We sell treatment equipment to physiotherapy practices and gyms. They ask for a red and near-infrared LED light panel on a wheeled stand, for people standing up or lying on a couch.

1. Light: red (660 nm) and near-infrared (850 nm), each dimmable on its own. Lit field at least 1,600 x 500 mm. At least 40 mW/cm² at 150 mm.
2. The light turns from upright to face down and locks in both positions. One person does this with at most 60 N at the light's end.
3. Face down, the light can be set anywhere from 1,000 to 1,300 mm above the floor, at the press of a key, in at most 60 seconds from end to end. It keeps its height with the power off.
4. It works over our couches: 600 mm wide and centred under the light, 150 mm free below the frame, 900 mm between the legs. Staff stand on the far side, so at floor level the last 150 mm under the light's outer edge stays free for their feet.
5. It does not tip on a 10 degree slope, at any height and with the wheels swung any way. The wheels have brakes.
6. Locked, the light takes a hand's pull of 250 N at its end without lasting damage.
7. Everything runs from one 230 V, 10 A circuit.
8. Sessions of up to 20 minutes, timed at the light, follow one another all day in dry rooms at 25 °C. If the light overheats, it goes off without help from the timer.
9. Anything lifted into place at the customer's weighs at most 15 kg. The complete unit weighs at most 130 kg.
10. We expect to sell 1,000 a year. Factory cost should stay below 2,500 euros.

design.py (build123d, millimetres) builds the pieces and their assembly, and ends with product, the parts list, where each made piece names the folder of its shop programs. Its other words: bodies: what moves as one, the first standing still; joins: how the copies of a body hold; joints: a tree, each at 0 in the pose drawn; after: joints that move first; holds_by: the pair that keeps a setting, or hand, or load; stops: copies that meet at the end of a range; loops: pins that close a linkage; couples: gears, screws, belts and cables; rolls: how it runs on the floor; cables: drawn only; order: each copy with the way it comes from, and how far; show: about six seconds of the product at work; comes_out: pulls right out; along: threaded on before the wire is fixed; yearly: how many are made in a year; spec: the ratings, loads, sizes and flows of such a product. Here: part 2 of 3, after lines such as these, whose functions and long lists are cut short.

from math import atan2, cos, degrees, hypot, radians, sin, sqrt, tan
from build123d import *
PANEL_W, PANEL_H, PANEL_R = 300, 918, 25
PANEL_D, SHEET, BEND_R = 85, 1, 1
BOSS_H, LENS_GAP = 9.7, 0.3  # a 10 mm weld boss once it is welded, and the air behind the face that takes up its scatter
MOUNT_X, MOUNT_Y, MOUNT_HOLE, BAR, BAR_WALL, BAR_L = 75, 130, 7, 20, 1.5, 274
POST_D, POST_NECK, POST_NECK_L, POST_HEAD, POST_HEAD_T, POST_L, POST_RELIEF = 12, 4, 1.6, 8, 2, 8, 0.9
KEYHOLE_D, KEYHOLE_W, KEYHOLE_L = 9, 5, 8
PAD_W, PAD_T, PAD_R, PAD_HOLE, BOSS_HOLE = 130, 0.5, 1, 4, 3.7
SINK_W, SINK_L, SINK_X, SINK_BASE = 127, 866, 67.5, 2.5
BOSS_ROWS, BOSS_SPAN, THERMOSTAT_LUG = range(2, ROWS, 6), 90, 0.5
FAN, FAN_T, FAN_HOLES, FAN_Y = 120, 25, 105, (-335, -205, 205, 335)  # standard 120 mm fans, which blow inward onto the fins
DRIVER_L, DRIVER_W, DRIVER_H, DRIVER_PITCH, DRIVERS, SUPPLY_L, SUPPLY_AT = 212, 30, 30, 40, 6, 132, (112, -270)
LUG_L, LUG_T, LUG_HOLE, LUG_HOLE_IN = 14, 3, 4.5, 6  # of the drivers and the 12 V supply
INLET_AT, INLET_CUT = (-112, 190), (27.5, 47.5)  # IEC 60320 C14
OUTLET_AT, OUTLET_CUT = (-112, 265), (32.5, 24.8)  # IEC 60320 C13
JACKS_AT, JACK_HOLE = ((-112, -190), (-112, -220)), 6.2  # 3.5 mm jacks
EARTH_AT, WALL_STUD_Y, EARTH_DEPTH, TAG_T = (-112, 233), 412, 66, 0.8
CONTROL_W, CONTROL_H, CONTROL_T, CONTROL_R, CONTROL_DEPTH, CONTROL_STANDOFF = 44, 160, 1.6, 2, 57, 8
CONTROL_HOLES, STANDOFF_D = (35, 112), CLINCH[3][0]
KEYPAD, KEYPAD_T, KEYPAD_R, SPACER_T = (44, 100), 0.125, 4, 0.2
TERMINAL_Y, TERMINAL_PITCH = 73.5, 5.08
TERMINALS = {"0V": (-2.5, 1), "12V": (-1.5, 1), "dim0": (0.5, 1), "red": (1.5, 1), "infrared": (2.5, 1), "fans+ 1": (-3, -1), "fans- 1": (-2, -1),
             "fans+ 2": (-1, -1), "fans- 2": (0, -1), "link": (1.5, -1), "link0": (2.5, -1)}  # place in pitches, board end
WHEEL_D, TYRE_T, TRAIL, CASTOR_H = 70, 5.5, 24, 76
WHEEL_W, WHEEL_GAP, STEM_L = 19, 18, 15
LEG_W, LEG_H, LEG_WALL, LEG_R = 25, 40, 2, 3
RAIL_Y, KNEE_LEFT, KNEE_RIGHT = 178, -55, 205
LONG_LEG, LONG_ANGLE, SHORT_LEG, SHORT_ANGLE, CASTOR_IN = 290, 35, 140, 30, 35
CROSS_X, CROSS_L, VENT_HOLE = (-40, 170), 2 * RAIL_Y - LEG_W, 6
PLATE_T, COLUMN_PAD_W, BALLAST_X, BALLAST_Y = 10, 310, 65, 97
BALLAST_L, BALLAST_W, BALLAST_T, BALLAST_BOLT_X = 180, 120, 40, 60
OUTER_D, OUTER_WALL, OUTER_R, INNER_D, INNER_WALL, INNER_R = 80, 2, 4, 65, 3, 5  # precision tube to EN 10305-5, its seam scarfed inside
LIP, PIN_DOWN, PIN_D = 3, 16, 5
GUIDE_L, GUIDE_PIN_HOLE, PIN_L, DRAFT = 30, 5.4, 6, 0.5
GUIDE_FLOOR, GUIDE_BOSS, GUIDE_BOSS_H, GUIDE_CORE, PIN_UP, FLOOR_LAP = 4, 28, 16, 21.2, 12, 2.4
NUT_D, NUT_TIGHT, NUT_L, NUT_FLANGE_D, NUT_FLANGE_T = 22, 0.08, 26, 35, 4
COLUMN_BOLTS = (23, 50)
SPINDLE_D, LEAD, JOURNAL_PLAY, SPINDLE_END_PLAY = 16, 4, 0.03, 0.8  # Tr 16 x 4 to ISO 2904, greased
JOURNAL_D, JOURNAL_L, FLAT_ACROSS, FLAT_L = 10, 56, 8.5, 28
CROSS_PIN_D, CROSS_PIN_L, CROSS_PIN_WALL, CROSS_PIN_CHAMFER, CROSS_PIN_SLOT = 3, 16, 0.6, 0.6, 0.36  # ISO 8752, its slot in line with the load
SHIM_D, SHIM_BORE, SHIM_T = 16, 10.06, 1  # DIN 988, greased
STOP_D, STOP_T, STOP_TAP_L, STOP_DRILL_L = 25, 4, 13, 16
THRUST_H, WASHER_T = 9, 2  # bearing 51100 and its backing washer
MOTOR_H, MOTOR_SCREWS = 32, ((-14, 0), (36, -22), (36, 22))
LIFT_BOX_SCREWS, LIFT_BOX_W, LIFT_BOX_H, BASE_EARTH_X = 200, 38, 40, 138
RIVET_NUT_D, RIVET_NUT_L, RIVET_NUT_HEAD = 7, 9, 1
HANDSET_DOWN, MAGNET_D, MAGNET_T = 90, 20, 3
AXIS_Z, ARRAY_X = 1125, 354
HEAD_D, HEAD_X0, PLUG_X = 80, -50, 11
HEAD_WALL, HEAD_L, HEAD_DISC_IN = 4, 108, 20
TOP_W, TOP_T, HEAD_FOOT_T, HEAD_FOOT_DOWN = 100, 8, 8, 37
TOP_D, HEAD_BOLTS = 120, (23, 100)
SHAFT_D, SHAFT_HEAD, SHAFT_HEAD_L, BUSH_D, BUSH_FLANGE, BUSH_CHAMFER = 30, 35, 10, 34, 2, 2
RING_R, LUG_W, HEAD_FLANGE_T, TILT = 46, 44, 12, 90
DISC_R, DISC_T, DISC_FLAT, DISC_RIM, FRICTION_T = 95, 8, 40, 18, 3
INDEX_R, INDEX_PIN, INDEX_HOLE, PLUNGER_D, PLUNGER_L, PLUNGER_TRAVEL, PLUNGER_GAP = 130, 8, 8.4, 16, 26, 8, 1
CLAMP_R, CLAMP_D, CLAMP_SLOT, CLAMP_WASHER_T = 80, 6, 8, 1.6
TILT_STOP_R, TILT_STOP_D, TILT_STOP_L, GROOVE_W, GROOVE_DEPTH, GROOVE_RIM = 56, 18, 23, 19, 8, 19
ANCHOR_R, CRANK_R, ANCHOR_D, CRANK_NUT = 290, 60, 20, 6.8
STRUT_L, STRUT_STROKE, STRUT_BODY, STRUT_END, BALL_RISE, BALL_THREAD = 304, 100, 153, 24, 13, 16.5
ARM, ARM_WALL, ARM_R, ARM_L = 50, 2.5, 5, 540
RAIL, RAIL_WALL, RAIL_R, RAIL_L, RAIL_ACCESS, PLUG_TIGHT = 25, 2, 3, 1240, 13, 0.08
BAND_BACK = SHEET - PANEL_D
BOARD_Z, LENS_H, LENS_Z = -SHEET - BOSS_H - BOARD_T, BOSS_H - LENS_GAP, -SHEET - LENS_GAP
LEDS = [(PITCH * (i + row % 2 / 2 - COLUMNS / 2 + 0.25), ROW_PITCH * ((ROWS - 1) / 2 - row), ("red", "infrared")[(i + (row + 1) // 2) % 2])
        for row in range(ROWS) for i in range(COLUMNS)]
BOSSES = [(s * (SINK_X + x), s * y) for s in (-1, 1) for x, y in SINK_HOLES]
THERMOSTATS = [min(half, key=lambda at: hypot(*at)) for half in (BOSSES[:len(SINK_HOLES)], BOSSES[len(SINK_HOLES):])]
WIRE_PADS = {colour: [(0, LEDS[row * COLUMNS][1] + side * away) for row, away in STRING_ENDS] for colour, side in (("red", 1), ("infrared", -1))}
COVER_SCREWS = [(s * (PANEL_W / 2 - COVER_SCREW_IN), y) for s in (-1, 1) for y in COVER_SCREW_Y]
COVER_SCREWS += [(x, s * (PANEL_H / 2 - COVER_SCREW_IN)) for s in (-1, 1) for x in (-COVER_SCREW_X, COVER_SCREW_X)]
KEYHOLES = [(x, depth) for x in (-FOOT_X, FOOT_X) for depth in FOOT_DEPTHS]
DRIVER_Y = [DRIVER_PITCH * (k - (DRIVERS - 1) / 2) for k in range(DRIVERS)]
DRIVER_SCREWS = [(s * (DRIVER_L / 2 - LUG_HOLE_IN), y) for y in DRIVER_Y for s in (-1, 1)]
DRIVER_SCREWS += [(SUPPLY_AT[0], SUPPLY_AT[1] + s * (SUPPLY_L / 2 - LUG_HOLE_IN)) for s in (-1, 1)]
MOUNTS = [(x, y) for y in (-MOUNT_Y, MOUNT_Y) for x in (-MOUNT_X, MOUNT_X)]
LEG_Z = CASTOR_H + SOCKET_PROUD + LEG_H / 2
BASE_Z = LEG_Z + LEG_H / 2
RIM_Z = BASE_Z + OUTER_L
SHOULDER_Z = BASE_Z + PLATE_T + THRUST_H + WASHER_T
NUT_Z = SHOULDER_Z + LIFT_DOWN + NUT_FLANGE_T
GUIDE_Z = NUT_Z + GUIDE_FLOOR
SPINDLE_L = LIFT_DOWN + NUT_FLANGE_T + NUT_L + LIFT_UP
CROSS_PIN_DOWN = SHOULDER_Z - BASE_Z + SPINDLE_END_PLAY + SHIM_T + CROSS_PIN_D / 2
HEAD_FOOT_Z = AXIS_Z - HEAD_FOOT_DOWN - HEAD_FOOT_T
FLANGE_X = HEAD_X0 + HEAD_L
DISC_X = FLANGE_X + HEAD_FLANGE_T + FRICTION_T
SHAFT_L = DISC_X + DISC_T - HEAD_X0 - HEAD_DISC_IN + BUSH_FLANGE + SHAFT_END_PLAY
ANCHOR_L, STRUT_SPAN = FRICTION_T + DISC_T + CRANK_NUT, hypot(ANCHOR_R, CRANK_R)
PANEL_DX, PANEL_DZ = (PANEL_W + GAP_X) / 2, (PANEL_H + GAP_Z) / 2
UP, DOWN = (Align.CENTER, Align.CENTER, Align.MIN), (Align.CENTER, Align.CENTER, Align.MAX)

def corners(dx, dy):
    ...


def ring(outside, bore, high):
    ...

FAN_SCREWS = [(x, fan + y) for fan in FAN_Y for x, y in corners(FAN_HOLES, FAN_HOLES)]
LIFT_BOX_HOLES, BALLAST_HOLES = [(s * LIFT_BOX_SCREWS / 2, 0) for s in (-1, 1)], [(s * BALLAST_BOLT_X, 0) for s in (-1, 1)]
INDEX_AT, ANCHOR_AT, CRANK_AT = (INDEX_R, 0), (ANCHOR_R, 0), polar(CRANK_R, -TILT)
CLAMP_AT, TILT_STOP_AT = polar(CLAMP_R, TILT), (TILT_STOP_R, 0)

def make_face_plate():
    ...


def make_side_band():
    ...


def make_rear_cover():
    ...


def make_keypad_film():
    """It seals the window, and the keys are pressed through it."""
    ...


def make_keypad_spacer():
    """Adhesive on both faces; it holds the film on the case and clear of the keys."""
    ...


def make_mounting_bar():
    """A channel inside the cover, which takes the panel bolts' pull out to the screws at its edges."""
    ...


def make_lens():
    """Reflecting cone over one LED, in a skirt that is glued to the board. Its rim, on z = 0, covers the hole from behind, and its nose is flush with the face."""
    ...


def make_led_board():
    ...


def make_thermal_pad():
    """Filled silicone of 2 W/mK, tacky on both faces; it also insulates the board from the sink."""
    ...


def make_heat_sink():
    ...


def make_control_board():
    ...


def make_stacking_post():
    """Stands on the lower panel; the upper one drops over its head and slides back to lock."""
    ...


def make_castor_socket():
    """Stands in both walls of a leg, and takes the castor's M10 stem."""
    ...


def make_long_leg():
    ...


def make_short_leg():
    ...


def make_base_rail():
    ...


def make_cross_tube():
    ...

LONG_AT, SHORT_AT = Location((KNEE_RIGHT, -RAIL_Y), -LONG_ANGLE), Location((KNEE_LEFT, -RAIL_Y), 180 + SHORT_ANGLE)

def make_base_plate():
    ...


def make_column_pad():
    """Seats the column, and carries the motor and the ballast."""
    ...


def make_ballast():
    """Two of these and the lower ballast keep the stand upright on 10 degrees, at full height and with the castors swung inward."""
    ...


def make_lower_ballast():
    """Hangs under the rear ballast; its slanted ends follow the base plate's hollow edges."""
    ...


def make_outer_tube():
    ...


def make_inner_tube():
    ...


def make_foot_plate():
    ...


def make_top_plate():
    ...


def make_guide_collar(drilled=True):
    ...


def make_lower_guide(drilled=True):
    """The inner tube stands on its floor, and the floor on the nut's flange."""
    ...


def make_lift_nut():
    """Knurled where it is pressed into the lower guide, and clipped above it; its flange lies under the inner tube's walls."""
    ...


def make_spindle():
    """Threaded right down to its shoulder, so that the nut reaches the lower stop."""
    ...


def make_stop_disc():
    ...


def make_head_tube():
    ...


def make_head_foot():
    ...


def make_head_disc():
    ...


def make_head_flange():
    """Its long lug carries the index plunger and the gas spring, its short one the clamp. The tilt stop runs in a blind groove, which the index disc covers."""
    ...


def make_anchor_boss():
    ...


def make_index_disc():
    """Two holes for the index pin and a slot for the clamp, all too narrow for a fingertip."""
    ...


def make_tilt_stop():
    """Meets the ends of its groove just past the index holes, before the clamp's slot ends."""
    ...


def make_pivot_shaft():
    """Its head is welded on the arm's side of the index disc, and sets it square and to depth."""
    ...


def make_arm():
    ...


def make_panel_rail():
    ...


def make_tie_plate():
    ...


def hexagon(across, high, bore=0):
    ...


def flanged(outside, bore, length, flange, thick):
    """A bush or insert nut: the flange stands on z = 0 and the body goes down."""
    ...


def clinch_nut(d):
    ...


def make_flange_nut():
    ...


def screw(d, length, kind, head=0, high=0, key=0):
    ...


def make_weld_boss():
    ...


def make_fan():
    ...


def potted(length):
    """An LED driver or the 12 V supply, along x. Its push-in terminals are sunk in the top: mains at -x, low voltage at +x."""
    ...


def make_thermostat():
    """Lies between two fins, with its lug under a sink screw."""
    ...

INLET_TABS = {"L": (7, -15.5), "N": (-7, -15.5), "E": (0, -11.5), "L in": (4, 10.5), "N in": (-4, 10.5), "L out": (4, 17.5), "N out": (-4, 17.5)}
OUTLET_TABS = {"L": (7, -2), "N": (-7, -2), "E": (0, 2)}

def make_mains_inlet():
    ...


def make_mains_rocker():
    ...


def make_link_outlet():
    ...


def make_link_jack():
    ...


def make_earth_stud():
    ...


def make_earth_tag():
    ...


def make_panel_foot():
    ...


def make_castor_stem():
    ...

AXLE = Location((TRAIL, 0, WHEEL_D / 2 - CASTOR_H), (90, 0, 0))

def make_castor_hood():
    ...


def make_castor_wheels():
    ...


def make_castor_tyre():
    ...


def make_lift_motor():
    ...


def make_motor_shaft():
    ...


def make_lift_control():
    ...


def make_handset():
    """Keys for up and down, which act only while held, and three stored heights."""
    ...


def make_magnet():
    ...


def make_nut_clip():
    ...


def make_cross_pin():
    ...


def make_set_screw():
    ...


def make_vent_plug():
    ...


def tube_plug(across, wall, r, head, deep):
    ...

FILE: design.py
def make_plunger_body():
    with BuildPart() as body:
        add(hexagon(19, 8))
        Cylinder(PLUNGER_D / 2, PLUNGER_L, align=DOWN)
        Hole((INDEX_PIN + 0.06) / 2)
    return body.part

def make_index_pin():
    with BuildPart() as pin:
        with Locations((0, 0, 8.3)):
            Cylinder(INDEX_PIN / 2, 8.3 + PLUNGER_L + PLUNGER_TRAVEL, align=DOWN)
        chamfer(pin.edges().sort_by(Axis.Z)[0], 0.8)
        with Locations((0, 0, 8.3)):
            Cone(9.5, 16.3, 29, align=UP)
        fillet(pin.edges().sort_by(Axis.Z)[-1], 5)
    return pin.part


def make_ball_stud():
    with BuildPart() as stud:
        add(hexagon(11, 4.5))
        Cylinder(7 / 2, BALL_RISE, align=UP)
        Cylinder(8 / 2, BALL_THREAD, align=DOWN)
        with Locations((0, 0, BALL_RISE)):
            Sphere(13 / 2)
    return stud.part


def strut_half(d, length, bore=0):
    """The gas spring's tube or rod, along x from its ball socket."""
    with BuildPart() as half:
        with Locations((0, 0, BALL_RISE - 4)):
            Cylinder(20 / 2, 13, align=UP)
        with Locations(Location((STRUT_END, 0, BALL_RISE), (0, 90, 0))):
            Cylinder(13 / 2, STRUT_END, align=DOWN)
            Cylinder(d / 2, length, align=UP)
        with Locations((0, 0, BALL_RISE)):
            Sphere(13.2 / 2, mode=Mode.SUBTRACT)
        if bore:
            with Locations(Location((STRUT_END + length, 0, BALL_RISE), (0, 90, 0))):
                Hole(bore / 2, length - 6)
    return half.part


def make_gas_spring_tube():
    return strut_half(22, STRUT_BODY, 10.2)


def make_gas_spring_rod():
    return strut_half(10, STRUT_BODY - 5).mirror(Plane.YZ.offset(STRUT_L / 2))


def make_clamp_knob():
    with BuildPart() as knob:
        with BuildSketch(Plane.XY.offset(10)) as star:
            Circle(32 / 2)
            with PolarLocations(18, 7):
                Circle(4.8, mode=Mode.SUBTRACT)
            fillet(star.vertices(), 1.9)
        extrude(amount=11)
        Cylinder(12 / 2, 10, align=UP)
        Cylinder(CLAMP_D / 2, 20, align=DOWN)
    return knob.part


# ---------------------------------------------------------------- where things go
FLIP, TURN = Rot(180, 0, 0), Rot(0, 0, 180)
FACE_Y = -ARM / 2 - RAIL - PANEL_D
PANELS = [Location((ARRAY_X + i * PANEL_DX, FACE_Y, AXIS_Z + k * PANEL_DZ), (90, 0, 0)) for k in (-1, 1) for i in (-1, 1)]
CASES = [p * TURN if n % 2 == 0 else p for n, p in enumerate(PANELS)]  # the left cases are turned, so that all keys face outward
INSIDE, OUTSIDE = Pos(0, 0, BAND_BACK), Pos(0, 0, -PANEL_D)
CONTROL = Location(Plane((PANEL_W / 2 - CONTROL_STANDOFF - CONTROL_T, 0, -CONTROL_DEPTH), (0, 0, -1), (1, 0, 0)))
CONTROLS = [c * CONTROL * (TURN if n % 2 == 0 else Pos()) for n, c in enumerate(CASES)]  # in a turned case the board is turned back, so that all displays stand upright
DRIVER_PLACES, SUPPLY = [INSIDE * Pos(0, y) for y in DRIVER_Y], INSIDE * Location(SUPPLY_AT, -90)
SINK_BACK = BOARD_Z - PAD_T - SINK_BASE
THERMOSTAT_PLACES = [Pos(x, y, SINK_BACK) * FLIP for x, y in THERMOSTATS]
INLET, OUTLET = [OUTSIDE * Pos(*at) * FLIP for at in (INLET_AT, OUTLET_AT)]
JACKS = [INSIDE * Pos(*at) * FLIP for at in JACKS_AT]
FEET, POSTS = [[p * Location((x, s * PANEL_H / 2, -depth), (-90, 0, 0)) for p in PANELS[:2] for x, depth in KEYHOLES] for s in (-1, 1)]
RAILS = [Location(Plane((ARRAY_X + i * PANEL_DX + x, -(ARM + RAIL) / 2, AXIS_Z - RAIL_L / 2), (0, 0, 1), (0, 1, 0))) for i in (-1, 1) for x in (-MOUNT_X, MOUNT_X)]
ROCKER = INLET * Pos(0, 14, 2)
SIDES = [Pos(0, 0, LEG_Z), Pos(0, 0, LEG_Z) * FLIP]
CASTORS = [Pos(*tuple((side * at * Pos(length - CASTOR_IN, 0)).position)[:2], CASTOR_H) for at, length in ((LONG_AT, LONG_LEG), (SHORT_AT, SHORT_LEG)) for side in SIDES]
PAD_Z = BASE_Z - PLATE_T
STACKS = ((-1, 1), (1, 2))  # side of the motor, and plates of ballast there
BALLASTS = [Pos(BALLAST_X, s * BALLAST_Y, PAD_Z - (k + 1) * BALLAST_T) for s, plates in STACKS for k in range(plates)]
BALLAST_SEATS = [Pos(BALLAST_X + x, s * BALLAST_Y + y, PAD_Z - plates * BALLAST_T) * FLIP for s, plates in STACKS for x, y in BALLAST_HOLES]
LIFT_BOX = Pos((KNEE_LEFT + KNEE_RIGHT) / 2, RAIL_Y, LEG_Z - LEG_H / 2 - RIVET_NUT_HEAD)
HANDSET = Location((0, OUTER_D / 2, RIM_Z - HANDSET_DOWN), (-90, 0, 0))


def tag_on(stud, k=0):
    return stud * Location((0, 0, 1 + k * TAG_T), 45 + 90 * k)


COVER_EARTH, BASE_EARTH = INSIDE * Pos(*EARTH_AT), Pos(BASE_EARTH_X, 0, PAD_Z) * Rot(0, 180, 0)
SHELL_EARTH = Location(Plane((SHEET - PANEL_W / 2, WALL_STUD_Y, -EARTH_DEPTH), (0, 0, 1), (1, 0, 0)))
EARTHS = [(c * stud, tags) for c in CASES for stud, tags in ((COVER_EARTH, 3), (SHELL_EARTH, 1))] + [(BASE_EARTH, 1)]


def on_axis(x, at=(0, 0), way=1):
    """A place along the pivot, with its z along the axis."""
    return Location(Plane((x, at[0], AXIS_Z + at[1]), (0, 1, 0), (way, 0, 0)))


def pin_places(y, z):
    return [Location((0, s * y, z), (-s * 90, 0, 0)) for s in (-1, 1)]


STRUT = on_axis(DISC_X + DISC_T + CRANK_NUT, ANCHOR_AT) * Rot(0, 0, 180 + degrees(atan2(CRANK_R, ANCHOR_R)))
CRANK = STRUT * Pos(STRUT_SPAN, 0)

if __name__ == "__main__":
    face, band, cover, lens, board = make_face_plate(), make_side_band(), make_rear_cover(), make_lens(), make_led_board()
    pad, sink, control, post, foot = make_thermal_pad(), make_heat_sink(), make_control_board(), make_stacking_post(), make_panel_foot()
    boss, fan, driver, inlet, rocker, outlet = make_weld_boss(), make_fan(), potted(DRIVER_L), make_mains_inlet(), make_mains_rocker(), make_link_outlet()
    jack, jack_nut, stud, tag, earth_nut = make_link_jack(), hexagon(8, 1.8, 6), make_earth_stud(), make_earth_tag(), hexagon(7, 3.2, 4)
    standoff, cover_nut, flange_nut, mounting_nut, bar = ring(STANDOFF_D, 3, CONTROL_STANDOFF), clinch_nut(3), make_flange_nut(), clinch_nut(6), make_mounting_bar()
    toothed_washer, earth_washer, supply, thermostat, film = ring(11, 6.4, 1), ring(7.6, 4.1, 0.9), potted(SUPPLY_L), make_thermostat(), make_keypad_film()
    rail_plug, ball_stud, set_screw, long_bolt = tube_plug(RAIL, RAIL_WALL, RAIL_R, 4, 13), make_ball_stud(), make_set_screw(), screw(8, 90, "hexagon", 13, 5.3)
    socket, ballast, ballast_washer, ballast_bolt = make_castor_socket(), make_ballast(), ring(16, 8.4, 1.6), screw(8, 50, "hexagon", 13, 5.3)
    sink_screw, small_screw, driver_screw = screw(3, 10, "pan", 5.6, 2.4), screw(3, 5, "pan", 5.6, 2.4), screw(4, 10, "pan", 8, 3.1)
    fan_screw, panel_bolt, head_bolt = screw(5.5, 13, "pan", 10.4, 4.5), screw(6, 10, "button", 10.5, 3.3, 4), screw(8, 16, "button", 14, 4.4, 5)
    column_bolt, motor_screw, box_screw = screw(8, 20, "countersunk", 17.9, key=5), screw(5, 40, "cap", 8.5, 5, 4), screw(5, 12, "cap", 8.5, 5, 4)

    spring_pin, plug, bush = ring(PIN_D, 3, PIN_L), make_vent_plug(), flanged(BUSH_D, SHAFT_D, 14, 42, BUSH_FLANGE)
    long_leg, short_leg, base_rail, cross, head_foot, rail = make_long_leg(), make_short_leg(), make_base_rail(), make_cross_tube(), make_head_foot(), make_panel_rail()
    stem, hood, wheels, tyre = make_castor_stem(), make_castor_hood(), make_castor_wheels(), make_castor_tyre()
    rivet_nut, spacer = flanged(RIVET_NUT_D, 5, RIVET_NUT_L, 10, RIVET_NUT_HEAD), make_keypad_spacer()
    sinks = [p * turn * Pos(SINK_X, 0, BOARD_Z) for p in PANELS for turn in (Pos(), TURN)]
    plunger = on_axis(DISC_X - PLUNGER_GAP - PLUNGER_L, INDEX_AT, -1)
    assembly = Compound(children=[
        Pos(0, 0, BASE_Z) * make_base_plate(),  # Base plate-1
        *[s * LONG_AT * long_leg for s in SIDES],  # Long leg
        *[s * SHORT_AT * short_leg for s in SIDES],  # Short leg
        *[s * Pos(KNEE_LEFT, -RAIL_Y) * base_rail for s in SIDES],  # Base rail
        *[Location((x, LEG_W / 2 - RAIL_Y, LEG_Z), (0, 0, 90)) * cross for x in CROSS_X],  # Cross tube
        Pos(0, 0, PAD_Z) * make_column_pad(),  # Column pad-1
        *[b * ballast for b in BALLASTS[:2]],  # Ballast
        BALLASTS[2] * make_lower_ballast(),  # Lower ballast-1
        *[b * ballast_washer for b in BALLAST_SEATS],  # Ballast washer
        *[b * Pos(0, 0, 1.6) * ballast_bolt for b in BALLAST_SEATS[:2]],  # Ballast bolt
        *[b * Pos(0, 0, 1.6) * long_bolt for b in BALLAST_SEATS[2:]],  # Long ballast bolt
        *[c * FLIP * socket for c in CASTORS],  # Castor socket
        *[c * stem for c in CASTORS],  # Castor stem
        *[c * hood for c in CASTORS],  # Castor hood
        *[c * AXLE * wheels for c in CASTORS],  # Castor wheels
        *[c * AXLE * Pos(0, 0, s * (WHEEL_GAP + WHEEL_W) / 2) * tyre for c in CASTORS for s in (-1, 1)],  # Castor tyre
        Pos(0, 0, BASE_Z) * make_outer_tube(),  # Outer tube-1
        Pos(0, 0, BASE_Z) * make_foot_plate(),  # Foot plate-1
        *[Pos(x, y, PAD_Z) * FLIP * column_bolt for x, y in corners(*COLUMN_BOLTS)],  # Column bolt
        Pos(0, 0, RIM_Z) * FLIP * make_guide_collar(),  # Guide collar-1
        *[p * set_screw for p in pin_places(OUTER_D / 2, RIM_Z - PIN_DOWN)],  # Collar screw
        Pos(0, 0, BASE_Z + PLATE_T) * ring(24, 11, THRUST_H - 3),  # Thrust bearing-1
        Pos(0, 0, SHOULDER_Z - WASHER_T - 3) * ring(24, JOURNAL_D, 3),  # Thrust bearing ring-1
        Pos(0, 0, SHOULDER_Z - WASHER_T) * ring(20, 10.5, WASHER_T),  # Spindle washer-1
        Pos(0, 0, SHOULDER_Z) * make_spindle(),  # Spindle-1
        Pos(0, 0, BASE_Z - SPINDLE_END_PLAY - SHIM_T) * ring(SHIM_D, SHIM_BORE, SHIM_T),  # Spindle shim-1
        Location((CROSS_PIN_L / 2, 0, SHOULDER_Z - CROSS_PIN_DOWN), (90, 90, 0)) * make_cross_pin(),  # Spindle pin-1
        Pos(0, 0, SHOULDER_Z + SPINDLE_L) * make_stop_disc(),  # Stop disc-1
        Pos(0, 0, SHOULDER_Z + SPINDLE_L + STOP_T) * screw(6, 12, "button", 10.5, 3.3, 4),  # Stop screw-1
        Pos(0, 0, PAD_Z) * make_lift_motor(),  # Lift motor-1
        Pos(0, 0, PAD_Z) * make_motor_shaft(),  # Motor shaft-1
        *[Pos(x, y, PAD_Z - MOTOR_H) * FLIP * motor_screw for x, y in MOTOR_SCREWS],  # Motor screw
        *[LIFT_BOX * Pos(x, y, RIVET_NUT_HEAD) * FLIP * rivet_nut for x, y in LIFT_BOX_HOLES],  # Rivet nut
        LIFT_BOX * make_lift_control(),  # Lift control-1
        *[LIFT_BOX * Pos(x, y, -3) * FLIP * box_screw for x, y in LIFT_BOX_HOLES],  # Lift control screw
        HANDSET * make_handset(),  # Handset-1
        HANDSET * make_magnet(),  # Handset magnet-1
        Pos(0, 0, NUT_Z) * make_lift_nut(),  # Lift nut-1
        Pos(0, 0, GUIDE_Z + GUIDE_BOSS_H + 0.05) * make_nut_clip(),  # Nut clip-1
        Pos(0, 0, GUIDE_Z) * make_lower_guide(),  # Lower guide-1
        *[p * spring_pin for p in pin_places(INNER_D / 2 - INNER_WALL, GUIDE_Z + PIN_UP)],  # Guide pin
        Pos(0, 0, GUIDE_Z) * make_inner_tube(),  # Inner tube-1
        Pos(0, 0, HEAD_FOOT_Z - TOP_T) * make_top_plate(),  # Top plate-1
        *[Pos(0, 0, HEAD_FOOT_Z) * turn * head_foot for turn in (Pos(), TURN)],  # Head foot
        *[Pos(x, y, HEAD_FOOT_Z + HEAD_FOOT_T) * head_bolt for x, y in corners(*HEAD_BOLTS)],  # Head bolt
        Pos(0, 0, AXIS_Z) * make_head_tube(),  # Head tube-1
        *[Location((x, -HEAD_D / 2, AXIS_Z), (90, 0, 0)) * plug for x in (-PLUG_X, PLUG_X)],  # Vent plug
        on_axis(HEAD_X0 + HEAD_DISC_IN + PLATE_T, way=-1) * make_head_disc(),  # Head disc-1
        on_axis(FLANGE_X) * make_head_flange(),  # Head flange-1
        on_axis(FLANGE_X + HEAD_FLANGE_T, ANCHOR_AT) * make_anchor_boss(),  # Anchor boss-1
        *[p * bush for p in (on_axis(HEAD_X0 + HEAD_DISC_IN, way=-1), on_axis(FLANGE_X + HEAD_FLANGE_T))],  # Pivot bush
        plunger * make_plunger_body(),  # Plunger body-1
        plunger * make_index_pin(),  # Index pin-1
        on_axis(FLANGE_X, INDEX_AT, -1) * hexagon(24, 8, PLUNGER_D),  # Plunger nut-1
        on_axis(FLANGE_X + HEAD_FLANGE_T - GROOVE_DEPTH + 1, TILT_STOP_AT) * make_tilt_stop(),  # Tilt stop-1
        on_axis(FLANGE_X + HEAD_FLANGE_T, CLAMP_AT) * ring(18, 6.4, FRICTION_T),  # Friction washer-1
        on_axis(DISC_X + DISC_T, CLAMP_AT) * ring(18, 6.4, CLAMP_WASHER_T),  # Clamp washer-1
        on_axis(DISC_X + DISC_T + CLAMP_WASHER_T, CLAMP_AT) * make_clamp_knob(),  # Clamp knob-1
        on_axis(DISC_X + DISC_T, way=-1) * make_pivot_shaft(),  # Pivot shaft-1
        on_axis(DISC_X + DISC_T - SHAFT_L, way=-1) * ring(37, 13, 3),  # Pivot washer-1
        on_axis(DISC_X + DISC_T - SHAFT_L - 3, way=-1) * screw(12, 20, "hexagon", 18, 7.5),  # Pivot bolt-1
        on_axis(DISC_X) * make_index_disc(),  # Index disc-1
        Pos(DISC_X + DISC_T, 0, AXIS_Z) * make_arm(),  # Arm-1
        on_axis(DISC_X + DISC_T + ARM_L) * tube_plug(ARM, ARM_WALL, ARM_R, 5, 17),  # Arm plug-1
        on_axis(DISC_X + DISC_T, CRANK_AT) * hexagon(13, CRANK_NUT, 8),  # Crank nut-1
        *[p * ball_stud for p in (STRUT, CRANK)],  # Ball stud
        STRUT * make_gas_spring_tube(),  # Gas spring tube-1
        CRANK * Pos(-STRUT_L, 0) * make_gas_spring_rod(),  # Gas spring rod-1
        *[r * rail for r in RAILS],  # Panel rail
        *[r * Location((x, 0, 0), (0, turn, 0)) * rail_plug for r in RAILS for x, turn in ((0, -90), (RAIL_L, 90))],  # Rail plug
        Location((ARRAY_X, -ARM / 2, AXIS_Z), (90, 0, 0)) * make_tie_plate(),  # Tie plate-1
        *[p * face for p in PANELS],  # Face plate
        *[p * Pos(0, 0, BOARD_Z) * board for p in PANELS],  # LED board
        *[c * band for c in CASES],  # Side band
        *[c * INSIDE * Pos(x, y, SHEET) * cover_nut for c in CASES for x, y in COVER_SCREWS],  # Cover nut
        *[p * Pos(x, y, -SHEET) * boss for p in PANELS for x, y in BOSSES],  # Weld boss
        *[p * Pos(x, y, LENS_Z) * lens for p in PANELS for x, y, colour in LEDS if colour == "red"],  # Red lens
        *[p * Pos(x, y, LENS_Z) * lens for p in PANELS for x, y, colour in LEDS if colour == "infrared"],  # Infrared lens
        *[s * pad for s in sinks],  # Thermal pad
        *[s * Pos(0, 0, -PAD_T) * sink for s in sinks],  # Heat sink
        *[p * t * thermostat for p in PANELS for t in THERMOSTAT_PLACES],  # Thermostat
        *[p * Pos(*at, SINK_BACK - THERMOSTAT_LUG * (at in THERMOSTATS)) * FLIP * sink_screw for p in PANELS for at in BOSSES],  # Sink screw
        *[c * CONTROL * Pos(x, y, CONTROL_T + CONTROL_STANDOFF) * FLIP * standoff for c in CASES for x, y in corners(*CONTROL_HOLES)],  # Standoff
        *[c * control for c in CONTROLS],  # Control board
        *[c * Pos(0, 0, CONTROL_T + CONTROL_STANDOFF) * spacer for c in CONTROLS],  # Keypad spacer
        *[c * Pos(0, 0, CONTROL_T + CONTROL_STANDOFF + SPACER_T) * film for c in CONTROLS],  # Keypad film
        *[c * CONTROL * Pos(x, y) * FLIP * small_screw for c in CASES for x, y in corners(*CONTROL_HOLES)],  # Control screw
        *[c * INSIDE * cover for c in CASES],  # Rear cover
        *[c * OUTSIDE * Pos(x, y) * FLIP * small_screw for c in CASES for x, y in COVER_SCREWS],  # Cover screw
        *[c * INSIDE * Pos(0, y) * bar for c in CASES for y in (-MOUNT_Y, MOUNT_Y)],  # Mounting bar
        *[c * INSIDE * Pos(x, y, BAR_WALL) * mounting_nut for c in CASES for x, y in MOUNTS],  # Mounting nut
        *[c * INSIDE * Pos(0, y) * fan for c in CASES for y in FAN_Y],  # Fan
        *[c * OUTSIDE * Pos(x, y) * FLIP * fan_screw for c in CASES for x, y in FAN_SCREWS],  # Fan screw
        *[c * p * driver for c in CASES for p in DRIVER_PLACES],  # LED driver
        *[c * SUPPLY * supply for c in CASES],  # Fan supply
        *[c * OUTSIDE * Pos(x, y) * FLIP * driver_screw for c in CASES for x, y in DRIVER_SCREWS],  # Driver screw
        *[c * INSIDE * Pos(x, y, LUG_T) * flange_nut for c in CASES for x, y in DRIVER_SCREWS],  # Driver nut
        *[c * INLET * inlet for c in CASES],  # Mains inlet
        *[c * ROCKER * Rot(0, -9, 0) * rocker for c in CASES],  # Mains rocker
        *[c * OUTLET * outlet for c in CASES],  # Link outlet
        *[c * j * jack for c in CASES for j in JACKS],  # Link jack
        *[c * j * Pos(0, 0, SHEET) * jack_nut for c in CASES for j in JACKS],  # Jack nut
        *[e * stud for e, _ in EARTHS],  # Earth stud
        *[e * toothed_washer for e, _ in EARTHS],  # Toothed washer
        *[tag_on(e, k) * tag for e, tags in EARTHS for k in range(tags)],  # Earth tag
        *[tag_on(e, tags) * earth_washer for e, tags in EARTHS],  # Earth washer
        *[tag_on(e, tags) * Pos(0, 0, 0.9) * earth_nut for e, tags in EARTHS],  # Earth nut
        *[p * Pos(0, 0, SHEET) * flange_nut for p in FEET],  # Foot nut
        *[p * foot for p in FEET],  # Panel foot
        *[p * FLIP * Pos(0, 0, SHEET) * flange_nut for p in POSTS],  # Post nut
        *[p * post for p in POSTS],  # Stacking post
        *[p * Pos(x, y, -PANEL_D - RAIL_WALL) * FLIP * panel_bolt for p in PANELS for x, y in MOUNTS],  # Panel bolt
    ])

# ---------------------------------------------------------------- the product
WHITE, DC01, S235, S355 = "#e9eaec paint", "steel DC01", "mild steel S235", "structural steel S355"

MADE = {name: (material, finish) for material, finish, names in (
    (S235, WHITE, ("Base plate", "Long leg", "Short leg", "Base rail", "Cross tube", "Castor socket", "Column pad", "Ballast", "Lower ballast", "Foot plate", "Inner tube",
                   "Head foot", "Head tube", "Head disc", "Head flange", "Anchor boss", "Index disc", "Tilt stop", "Arm", "Panel rail", "Tie plate", "Mounting bar")),
    (S355, WHITE, ("Outer tube", "Top plate", "Pivot shaft")), (S235, "zinc steel", ("Stop disc",)),
    (DC01, WHITE, ("Face plate", "Side band", "Rear cover")),
    ("acetal (POM)", "white plastic", ("Guide collar", "Lower guide")), ("phosphor bronze", "bronze", ("Lift nut",)),
    ("FR4", "white", ("LED board",)), ("FR4", "green", ("Control board",)),
    ("steel C45", "blackened steel", ("Spindle",)), ("free-cutting steel 11SMnPb30", "zinc steel", ("Stacking post",)),
    ("aluminium 6063-T6", "aluminium", ("Heat sink",)), ("silicone", "grey rubber", ("Thermal pad",)),
    ("PET", "clear", ("Keypad film",)), ("PET", "white plastic", ("Keypad spacer",))) for name in names}
STANDARD = {
    "Column bolt": "ISO10642 M8x20", "Spindle washer": "ISO7089 M10", "Stop screw": "ISO7380 M6x12",
    "Motor screw": "ISO4762 M5x40", "Lift control screw": "ISO4762 M5x12", "Ballast bolt": "ISO4017 M8x50", "Long ballast bolt": "ISO4017 M8x90", "Ballast washer": "ISO7089 M8",
    "Head bolt": "ISO7380 M8x16", "Plunger nut": "ISO4035 M16x1.5", "Crank nut": "ISO4032 M8", "Pivot bolt": "ISO4017 M12x20", "Sink screw": "ISO7045 M3x10",
    "Standoff": "STANDOFF M3x8", "Control screw": "ISO7045 M3x5", "Cover screw": "ISO7045 M3x5", "Mounting nut": "CLINCH M6",
    "Cover nut": "CLINCH M3", "Collar screw": "ISO4026 M5x5", "Handset magnet": "MAGNET 20x3",
    "Fan screw": "TAPPING 5.5x13", "Driver screw": "ISO7045 M4x10", "Earth nut": "ISO4032 M4", "Panel bolt": "ISO7380 M6x10"}
CASTOR, THRUST = "twin-wheel castor 70, M10 x 15, brake, 70 kg", "axial ball bearing, single direction, 10 x 24 x 9 (51100)"
MOTOR = "worm gear motor 24 V 120 rpm, 4 N m, 100 W, self-locking, hollow D shaft, Hall encoder"
PLUNGER, GAS_SPRING = "index plunger M16x1.5, pin 8, travel 8, with rest position", "gas spring 10/22, stroke 100, length 304, 600 N, damped over its whole stroke, ball sockets"
MAINS = "IEC appliance inlet with switch and fuse, C14, 10 A, snap-in, 1.2 mm"  # a slow 10 A fuse lies between its live pin and the L tab
JACK, WELD_STUD = "signal jack 3.5 mm, two poles, M6 x 0.5 neck", "weld stud M4 x 10, ISO 13918 PT, steel 4.8, copper plated"


def threaded(*threads):
    """Each thread is (male, d, pitch, z from, z to) and, off the axis, x and y."""
    listed = [{"male": male, "d": d, "pitch": pitch, "from": [*(at or (0, 0)), z0], "to": [*(at or (0, 0)), z1]} for male, d, pitch, z0, z1, *at in threads]
    return {"threads": listed} if listed else {}


def unit(name, material, finish, grams, *threads):
    return {"bought": name, "material": material, "finish": finish, "grams": grams, **threaded(*threads)}


pieces = {name: {"folder": name.lower().replace(" ", "_"), "material": material, "finish": finish} for name, (material, finish) in MADE.items()}
for name in ("Long leg", "Short leg"):
    pieces[name]["inside"] = "dark grey steel"  # the powder does not reach into the open ends
pieces["Keypad film"]["flexible"] = True
pieces["Spindle"] |= threaded((True, SPINDLE_D, LEAD, 0, SPINDLE_L))
pieces["Lift nut"] |= threaded((False, SPINDLE_D, LEAD, -NUT_FLANGE_T, NUT_L))
pieces["Stacking post"] |= threaded((True, 4, 0.7, -POST_RELIEF, -POST_L))
pieces |= {name: {"bought": size} for name, size in STANDARD.items()}
pieces |= {
    "Red lens": {"folder": "lens", "material": "PC", "finish": "clear"},
    "Infrared lens": {"folder": "lens", "material": "PC", "finish": "#3a3a3c plastic"},
    "Head bolt": {"bought": STANDARD["Head bolt"], "finish": "blackened steel"},
    "Guide pin": unit("slotted spring pin ISO 8752 5 x 6, heavy duty", "spring steel", "blackened steel", 0.5),
    "Spindle pin": unit("slotted spring pin ISO 8752 3 x 16, heavy duty, 6.32 kN", "spring steel", "blackened steel", 0.5),
    "Spindle shim": unit("shim ring 10 x 16 x 1, steel, DIN 988", "steel strip, cold rolled", "steel", 1),
    "Nut clip": unit("shaft circlip DIN 471 22 x 1.2, groove 21 x 1.3", "spring steel", "blackened steel", 1.5),
    **dict.fromkeys(("Driver nut", "Foot nut", "Post nut"), unit("serrated flange nut M4, class 8, zinc plated", "zinc steel", "zinc steel", 1.4, (False, 4, 0.7, 0, 4.6))),
    "Rivet nut": unit("steel rivet nut M5 with flat head, as set in a 2 mm wall", "zinc steel", "zinc steel", 1.8, (False, 5, 0.8, -3.5, -RIVET_NUT_L)),
    "Castor stem": unit(CASTOR, "zinc steel", "zinc steel", 40, (True, 10, 1.5, 0, STEM_L)),
    "Castor hood": unit(CASTOR, "PA6", "white plastic", 60),
    "Castor wheels": unit(CASTOR, "PA6", "white plastic", 80),
    "Castor tyre": unit(CASTOR, "TPU", "#24262c rubber", 25),
    "Thrust bearing": unit(THRUST, "bearing steel 100Cr6", "ground steel", 12),
    "Thrust bearing ring": unit(THRUST, "bearing steel 100Cr6", "ground steel", 8),
    "Clamp washer": unit("large or penny washer ISO7093 M6, 18 x 1.6, zinc steel", "zinc steel", "zinc steel", 3),
    "Pivot washer": unit("large or penny washer ISO7093 M12, 37 x 3, zinc steel", "zinc steel", "zinc steel", 22),
    "Friction washer": unit("fibre friction washer 6.4 x 18 x 3", "phenolic laminate", "brown plastic", 1),
    "Lift motor": unit(MOTOR, "zinc alloy", "zinc steel", 950),
    "Motor shaft": unit(MOTOR, "steel", "steel", 25),
    "Lift control": unit("lift control 230 V to 24 V 120 W, fused, earthed C14 inlet, radio receiver, end limits and collision stop", "ABS V0", "black plastic", 400),
    "Handset": unit("radio handset of the lift control, with its cell", "ABS", "white plastic", 45),
    "Vent plug": unit("snap-in hole plug 6 mm for a 4 mm wall", "PA6", "#e9eaec plastic", 0.2),
    "Pivot bush": unit("flanged composite bush 30 x 34 x 16, flange 42", "mild steel strip with sintered bronze and PTFE lining", "tin-plated steel", 31),
    "Plunger body": unit(PLUNGER, "zinc steel", "zinc steel", 42, (True, PLUNGER_D, 1.5, -1, -PLUNGER_L)),
    "Index pin": unit(PLUNGER, "steel pin, blackened, with a pa6 knob", "black", 35),
    "Clamp knob": unit("star knob 32, M6x20 stud, DIN 6336", "pa6, glass-filled, on a steel stud", "black plastic", 15, (True, CLAMP_D, 1, 0, -20)),
    "Ball stud": unit(GAS_SPRING, "zinc steel", "zinc steel", 20.5, (True, 8, 1.25, 0, -BALL_THREAD)),
    "Gas spring tube": unit(GAS_SPRING, S235, "black paint", 153),
    "Gas spring rod": unit(GAS_SPRING, "steel C35", "chrome", 118),
    "Rail plug": unit("tube end plug or cap, plug for tube 25 x 25 x 1-2.5", "polyethylene", "white plastic", 3.7),
    "Arm plug": unit("tube end plug or cap, plug for tube 50 x 50 x 1-2.5", "polyethylene", "white plastic", 14.3),
    "Weld boss": unit("weld stud with inner thread M3, 6 x 10, ISO 13918 IT", S235, "copper plated steel", 2, (False, 3, 0.5, -BOSS_H, 8 - BOSS_H)),
    "Fan": unit("axial fan 120 x 120 x 25, 12 V 3.6 W, 135 m3/h", "pbt, glass-filled", "black plastic", 172),
    # Three drivers feed 51 red LEDs each (112 V), three 51 infrared ones (82 V): 407 W a panel
    "LED driver": unit("constant-current LED driver 230 V to 700 mA, 70 to 125 V, 90 W, isolated, class II, PFC, PWM input that is off when open", "PC V0", "white plastic", 230),
    "Fan supply": unit("power supply 230 V to 12 V 24 W, isolated, class II, overload cut-out", "PC V0", "white plastic", 130),
    "Thermostat": unit("bimetal thermostat with screw lug, insulated, opens at 70 C, 250 V 5 A", "PBT-GF30 V0", "white plastic", 3),
    "Mains inlet": unit(MAINS, "PA6", "black plastic", 27),
    "Mains rocker": unit(MAINS, "PC", "red plastic", 1.5),
    "Link outlet": unit("IEC appliance outlet C13, 10 A, snap-in, 1.2 mm", "PA6", "black plastic", 12),
    "Link jack": unit(JACK, "PA6-GF30", "black plastic", 1.2, (True, 6, 0.5, 0, 4.5)),
    "Jack nut": unit("panel nut M6 x 0.5", "brass, nickel-plated", "nickel", 0.4, (False, 6, 0.5, 0, 1.8)),
    "Earth stud": unit(WELD_STUD, S235, "copper plated steel", 0.9, (True, 4, 0.7, 2, 10)),
    "Toothed washer": unit("toothed lock washer DIN 6797 A, 6.4 x 11, 1 high when tight", "spring steel", "zinc steel", 0.3),  # round the stud's flange, on bare steel
    "Earth washer": unit("spring lock washer M4, DIN 127 B, 4.1 x 7.6 x 0.9", "spring steel", "zinc steel", 0.2),
    "Earth tag": unit("crimp ring terminal M4, 1.5-2.5 mm2", "copper, tinned", "tin", 0.8),
    "Panel foot": unit("rubber foot with stud 15 x 10, M4 x 10, 9 kg", "rubber", "#dcdcdc rubber", 4, (True, 4, 0.7, 0, 10))}

PER_PANEL = {"Face plate": 1, "Side band": 1, "Weld boss": len(BOSSES), "Red lens": len(LEDS) // 2, "Infrared lens": len(LEDS) // 2, "LED board": 1,
             "Thermal pad": 2, "Heat sink": 2, "Sink screw": len(BOSSES), "Standoff": 4, "Control board": 1, "Control screw": 4, "Rear cover": 1,
             "Cover screw": len(COVER_SCREWS), "Cover nut": len(COVER_SCREWS), "Mounting bar": 2, "Mounting nut": len(MOUNTS), "Panel bolt": len(MOUNTS),
             "Fan": len(FAN_Y), "Fan screw": len(FAN_SCREWS), "LED driver": DRIVERS, "Fan supply": 1, "Driver screw": len(DRIVER_SCREWS), "Driver nut": len(DRIVER_SCREWS),
             "Thermostat": 2, "Keypad spacer": 1, "Keypad film": 1, "Mains inlet": 1, "Link outlet": 1, "Link jack": 2, "Jack nut": 2,
             "Earth stud": 2, "Toothed washer": 2, "Earth tag": 4, "Earth washer": 2, "Earth nut": 2}
PX, MX, PY, MY, PZ, MZ = (1, 0, 0), (-1, 0, 0), (0, 1, 0), (0, -1, 0), (0, 0, 1), (0, 0, -1)


def copies(name, count, first=0):
    return [f"{name}-{first + k + 1}" for k in range(count)]


def of_panel(n, *names):
    return [copy for name in names for copy in copies(name, PER_PANEL[name], n * PER_PANEL[name])]


def put(what, way, travel):
    return {"put": [what] if isinstance(what, str) else what, "from": way, "travel": travel}


def group(name, first, *steps):
    return {"group": name, "steps": [{"put": [first]}, *steps]}


def earthing(k, way):
    """The washers, tags and nut of one earth stud, one after another."""
    tags = copies("Earth tag", EARTHS[k][1], sum(count for _, count in EARTHS[:k]))
    return [put(copy, way, 12) for copy in (f"Toothed washer-{k + 1}", *tags, f"Earth washer-{k + 1}", f"Earth nut-{k + 1}")]


def panel_steps(n):
    def fit(way, travel, *names):
        return put(of_panel(n, *names), way, travel)
    inward, outward = (MX, PX) if n % 2 else (PX, MX)
    studs = [put(copies(name, 4, 4 * n), way, 12) for name, way in (("Panel foot", MZ), ("Foot nut", PZ), ("Stacking post", PZ), ("Post nut", MZ)) if n < 2]
    onto_posts = {"put": [f"@panel {n + 1}"], "path": [Vector(MY) * KEYHOLE_L, Vector(PZ) * 20]}
    return [
        group(f"cover {n + 1}", f"Rear cover-{n + 1}", fit(MY, 25, "Mounting bar"), put(f"Earth stud-{2 * n + 1}", MY, 15), fit(MY, 25, "Mounting nut"), *earthing(2 * n, MY),
              fit(MY, 35, "Fan", "LED driver", "Fan supply", "Link jack"), fit(PY, 20, "Fan screw", "Driver screw", "Jack nut"), fit(MY, 35, "Driver nut"),
              put([f"Mains inlet-{n + 1}", f"Mains rocker-{n + 1}"], PY, 40), fit(PY, 40, "Link outlet")),
        group(f"band {n + 1}", f"Side band-{n + 1}", fit(MY, 90, "Cover nut"), fit(outward, 12, "Standoff"), put(f"Earth stud-{2 * n + 2}", outward, 15)),
        group(f"board {n + 1}", f"LED board-{n + 1}", fit(MY, 15, "Red lens", "Infrared lens")),
        group(f"panel {n + 1}", f"Face plate-{n + 1}", fit(PY, 20, "Weld boss"), put(f"@band {n + 1}", PY, 20), *studs,
              put(f"@board {n + 1}", PY, 90), fit(PY, 90, "Thermal pad"), fit(PY, 90, "Heat sink"), fit(PY, 90, "Thermostat"), fit(PY, 90, "Sink screw"),
              {"put": of_panel(n, "Control board"), "path": [Vector(inward) * 30, Vector(PY) * 70]}, fit(inward, 10, "Control screw"),
              fit(outward, 10, "Keypad spacer"), fit(outward, 10, "Keypad film"),
              *earthing(2 * n + 1, outward), put(f"@cover {n + 1}", PY, 50), fit(PY, 10, "Cover screw")),
        put(f"@panel {n + 1}", MY, 20) if n < 2 else onto_posts, fit(PY, 40, "Panel bolt")]


def cable(body, colour, d, points):
    """A wire through the points; at each corner it follows the longer of the two runs."""
    runs = [b - a for a, b in zip(points, points[1:])]
    ways = [runs[0], *[max(pair, key=lambda run: run.length) for pair in zip(runs, runs[1:])], runs[-1]]
    return {"d": d, "finish": f"{colour} plastic", "through": [[body, p, way.normalized()] for p, way in zip(points, ways)]}


def harness(n):
    """One panel's wires. Each end is its terminal, then the way to the free layer behind the fins; the mains tabs take fully insulated receptacles.
    The mains cord and the cords from outlet to inlet and from jack to jack are loose items, strapped to the tie plate."""
    def end(*points, frame=CASES[n], lane=-36):
        points = [Vector(p) for p in points]
        return [(frame * Pos(p)).position for p in (*points, Vector(points[-1].X, points[-1].Y, lane))]

    def control(name):
        k, way = TERMINALS[name]
        board = CASES[n].inverse() * CONTROLS[n]
        return end(*[(board * Pos(k * TERMINAL_PITCH, way * (TERMINAL_Y + out), -in_)).position for out, in_ in ((3, 4), (16, 4), (24, 18 + 3 * k))])

    def terminals(place, length):
        x = length / 2 - LUG_L - 6
        return {name: end((place * Pos(s * x, y, DRIVER_H)).position)
                for name, s, y in (("L", -1, 5), ("N", -1, -5), ("+", 1, 9), ("-", 1, 3), ("dim", 1, -3), ("dim0", 1, -9))}

    inlet = {name: end((INLET * Pos(x, y, -32)).position, lane=-44 if name in ("L in", "N in") else -36) for name, (x, y) in INLET_TABS.items()}
    outlet = {name: end((OUTLET * Pos(x, y, -32)).position) for name, (x, y) in OUTLET_TABS.items()}
    drivers, supply = [terminals(p, DRIVER_L) for p in DRIVER_PLACES], terminals(SUPPLY, SUPPLY_L)
    heat = [end((t * Pos(x, 21, 4)).position, frame=PANELS[n]) for t in THERMOSTAT_PLACES for x in (-1.5, 1.5)]
    *earth, shell = [end((tag * Pos(16, 0, 2)).position) for tag in (*[tag_on(COVER_EARTH, k) for k in range(3)], tag_on(SHELL_EARTH))]
    wires = [("brown", 2.5, inlet["L"], inlet["L in"]), ("blue", 2.5, inlet["N"], inlet["N in"]), ("green", 2.5, inlet["E"], earth[0]), ("green", 2.5, earth[1], shell),
             ("brown", 2.5, inlet["L"], outlet["L"]), ("blue", 2.5, inlet["N"], outlet["N"]), ("green", 2.5, earth[2], outlet["E"]),
             ("brown", 2.5, inlet["L out"], supply["L"]), ("blue", 2.5, inlet["N out"], supply["N"]), ("blue", 2.5, supply["N"], drivers[0]["N"]),
             # Either thermostat cuts the drivers off the mains, and leaves the fans running
             ("brown", 2.5, supply["L"], heat[0]), ("brown", 2.5, heat[1], heat[2]), ("brown", 2.5, heat[3], drivers[0]["L"]),
             ("red", 1.8, supply["+"], control("12V")), ("black", 1.8, supply["-"], control("0V")), ("black", 1.2, control("dim0"), drivers[0]["dim0"])]
    wires += [(colour, d, a[pole], b[pole]) for a, b in zip(drivers, drivers[1:]) for colour, d, pole in (("brown", 2.5, "L"), ("blue", 2.5, "N"), ("black", 1.2, "dim0"))]
    for (name, pads), three in zip(WIRE_PADS.items(), (drivers[:3], drivers[3:])):
        dim = [control(name), *[driver["dim"] for driver in three]]
        wires += [("yellow", 1.2, a, b) for a, b in zip(dim, dim[1:])]
        for k, (x, y) in enumerate(pads):  # along the channel between the sinks, where silicone holds them and seals their joints
            pad = end((x, y, BOARD_Z), (x, y, -20), (x, y * 0.3, -22), frame=PANELS[n])
            wires.append((("red", "black")[k % 2], 1.8, three[k // 2]["+-"[k % 2]], pad))
    for colour, pole, link, s in (("red", "+", "link", 1), ("black", "-", "link0", -1)):
        wires += [(colour, 1.5, control(f"fans{pole} {1 + (y > 0)}"), end((FAN / 2, y + s, BAND_BACK + 20), (FAN / 2 + 10, y + s, BAND_BACK + 20))) for y in FAN_Y]
        wires += [(colour, 1.2, control(link), end((j * Pos(2.8 * s, 3.6, -13.5)).position)) for j in JACKS]
    return [cable("array", colour, d, a + b[::-1]) for colour, d, a, b in wires]


def to_lift_control(colour, k, start):
    """A wire from beside the motor, round the end of the ballast and over the lower one."""
    x, y, z = BALLAST_X + BALLAST_L / 2 + 8 - 3 * (k % 2), 26 + 3 * (k % 2), PAD_Z - BALLAST_T + 3 + 3 * (k // 2)
    return cable("frame", colour, 2.5, [start, Vector(start.X, y, z), Vector(x, y, z), Vector(x, 60, z), Vector(x, RAIL_Y - LIFT_BOX_W / 2, z)])


PANEL_COUNT = range(len(PANELS))
PIVOT = [0, 0, AXIS_Z]
BASE_STUD = f"Earth stud-{len(EARTHS)}"
UNLOCKED = {"clamp": 360, "index": PLUNGER_TRAVEL}
TURNS = 360 / LEAD  # degrees of the spindle a millimetre of lift
product = {
    "name": "Four-panel light therapy stand", "yearly": 1000, "pieces": pieces,
    "bodies": {
        "frame": ["Base plate-1"],
        "spindle": ["Spindle-1", "Thrust bearing ring-1", "Spindle washer-1", "Spindle shim-1", "Spindle pin-1", "Stop disc-1", "Stop screw-1", "Motor shaft-1"],
        "mast": ["Inner tube-1", "Lift nut-1", "Nut clip-1", "Lower guide-1", *copies("Guide pin", 2), "Top plate-1", *copies("Head foot", 2), *copies("Head bolt", 4), "Head tube-1",
                 *copies("Vent plug", 2), "Head disc-1", "Head flange-1", *copies("Pivot bush", 2), "Plunger body-1", "Plunger nut-1", "Friction washer-1",
                 "Anchor boss-1", "Ball stud-1"],
        "index pin": ["Index pin-1"], "knob": ["Clamp knob-1", "Clamp washer-1"],  # the washer lies loose on the knob's stud
        "strut": ["Gas spring tube-1"], "strut rod": ["Gas spring rod-1"],
        "array": ["Arm-1", "Pivot shaft-1", "Pivot washer-1", "Pivot bolt-1", "Index disc-1", "Tilt stop-1", *copies("Panel rail", 4), "Tie plate-1", "Crank nut-1", "Ball stud-2",
                  "Arm plug-1", *copies("Rail plug", 8), *copies("Panel foot", 8), *copies("Foot nut", 8), *copies("Stacking post", 8),
                  *copies("Post nut", 8), *[copy for n in PANEL_COUNT for copy in of_panel(n, *PER_PANEL)]],
        **{f"rocker {n + 1}": [f"Mains rocker-{n + 1}"] for n in PANEL_COUNT},
        **{f"castor {k + 1}": [f"Castor hood-{k + 1}"] for k in range(4)},
        **{f"wheel {k + 1}": [f"Castor wheels-{k + 1}", *copies("Castor tyre", 2, 2 * k)] for k in range(4)}},
    "joins": [
        # MIG welds of the stand
        *[["Base plate-1", copy, "weld"] for name in ("Long leg", "Short leg", "Base rail", "Cross tube") for copy in copies(name, 2)],
        *[[f"Base rail-{k}", copy, "weld"] for k in (1, 2) for copy in (f"Long leg-{k}", f"Short leg-{k}", *copies("Cross tube", 2))],
        ["Column pad-1", "Base plate-1", "weld"], [BASE_STUD, "Column pad-1", "weld"], ["Foot plate-1", "Outer tube-1", "weld"], ["Top plate-1", "Inner tube-1", "weld"],
        *[["Head tube-1", copy, "weld"] for copy in ("Head disc-1", "Head flange-1", *copies("Head foot", 2))],
        ["Index disc-1", "Pivot shaft-1", "weld"], ["Index disc-1", "Tilt stop-1", "weld"],
        *[["Arm-1", copy, "weld"] for copy in ("Index disc-1", "Tie plate-1", *copies("Panel rail", 4))],
        ["Tie plate-1", "Panel rail-2", "weld"], ["Tie plate-1", "Panel rail-3", "weld"],
        *[[socket, copy, "weld"] for socket, copy in zip(copies("Castor socket", 4), copies("Long leg", 2) + copies("Short leg", 2))], ["Anchor boss-1", "Head flange-1", "weld"],
        # Press fits, spring pins and plugs
        *[[copy, "Inner tube-1", "press"] for copy in copies("Guide pin", 2)], ["Spindle pin-1", "Spindle-1", "press"], ["Nut clip-1", "Lift nut-1", "snap"],
        *[[copy, "Base rail-2", "crimp"] for copy in copies("Rivet nut", 2)], ["Handset magnet-1", "Handset-1", "glue"], ["Handset magnet-1", "Outer tube-1", "magnet"],
        ["Arm plug-1", "Arm-1", "press"], *[[copy, f"Panel rail-{k // 2 + 1}", "press"] for k, copy in enumerate(copies("Rail plug", 8))],
        ["Lift nut-1", "Lower guide-1", "press"], ["Pivot bush-1", "Head disc-1", "press"], ["Pivot bush-2", "Head flange-1", "press"], *[[copy, "Head tube-1", "snap"] for copy in copies("Vent plug", 2)],
        # Thread locker on the screws that are turned or shaken in use
        *[[copy, host, "glue"] for name, count, host in (
            ("Column bolt", 4, "Foot plate-1"), ("Ballast bolt", 2, "Column pad-1"), ("Long ballast bolt", 2, "Column pad-1"), ("Motor screw", 3, "Column pad-1"), ("Stop screw", 1, "Spindle-1"),
            ("Head bolt", 4, "Top plate-1"), ("Pivot bolt", 1, "Pivot shaft-1"), ("Plunger body", 1, "Head flange-1"), ("Collar screw", 2, "Outer tube-1")) for copy in copies(name, count)],
        ["Ball stud-1", "Anchor boss-1", "glue"], ["Ball stud-2", "Index disc-1", "glue"], *[[f"Castor stem-{k + 1}", f"Castor socket-{k + 1}", "glue"] for k in range(4)],
        # TIG seam round each face, spot welds along the bars, studs by capacitor discharge; self-clinching nuts and standoffs.
        # After reflow, the placement machine sets each lens's skirt on a bead of epoxy
        *[[copy, f"{host}-{n + 1}", how] for n in PANEL_COUNT for host, how, names in (
            ("Face plate", "weld", ("Side band", "Weld boss")), ("Side band", "press", ("Standoff", "Cover nut")),
            ("Side band", "glue", ("Keypad spacer",)), ("Keypad spacer", "glue", ("Keypad film",)),
            ("Rear cover", "weld", ("Mounting bar",)), ("Rear cover", "snap", ("Mains inlet", "Link outlet")),
            ("LED board", "glue", ("Red lens", "Infrared lens"))) for copy in of_panel(n, *names)],
        *[[f"Earth stud-{2 * n + k}", f"{host}-{n + 1}", "weld"] for n in PANEL_COUNT for k, host in ((1, "Rear cover"), (2, "Side band"))],
        *[[copy, f"Mounting bar-{k // 2 + 1}", "press"] for k, copy in enumerate(copies("Mounting nut", len(MOUNTS) * len(PANELS)))]],
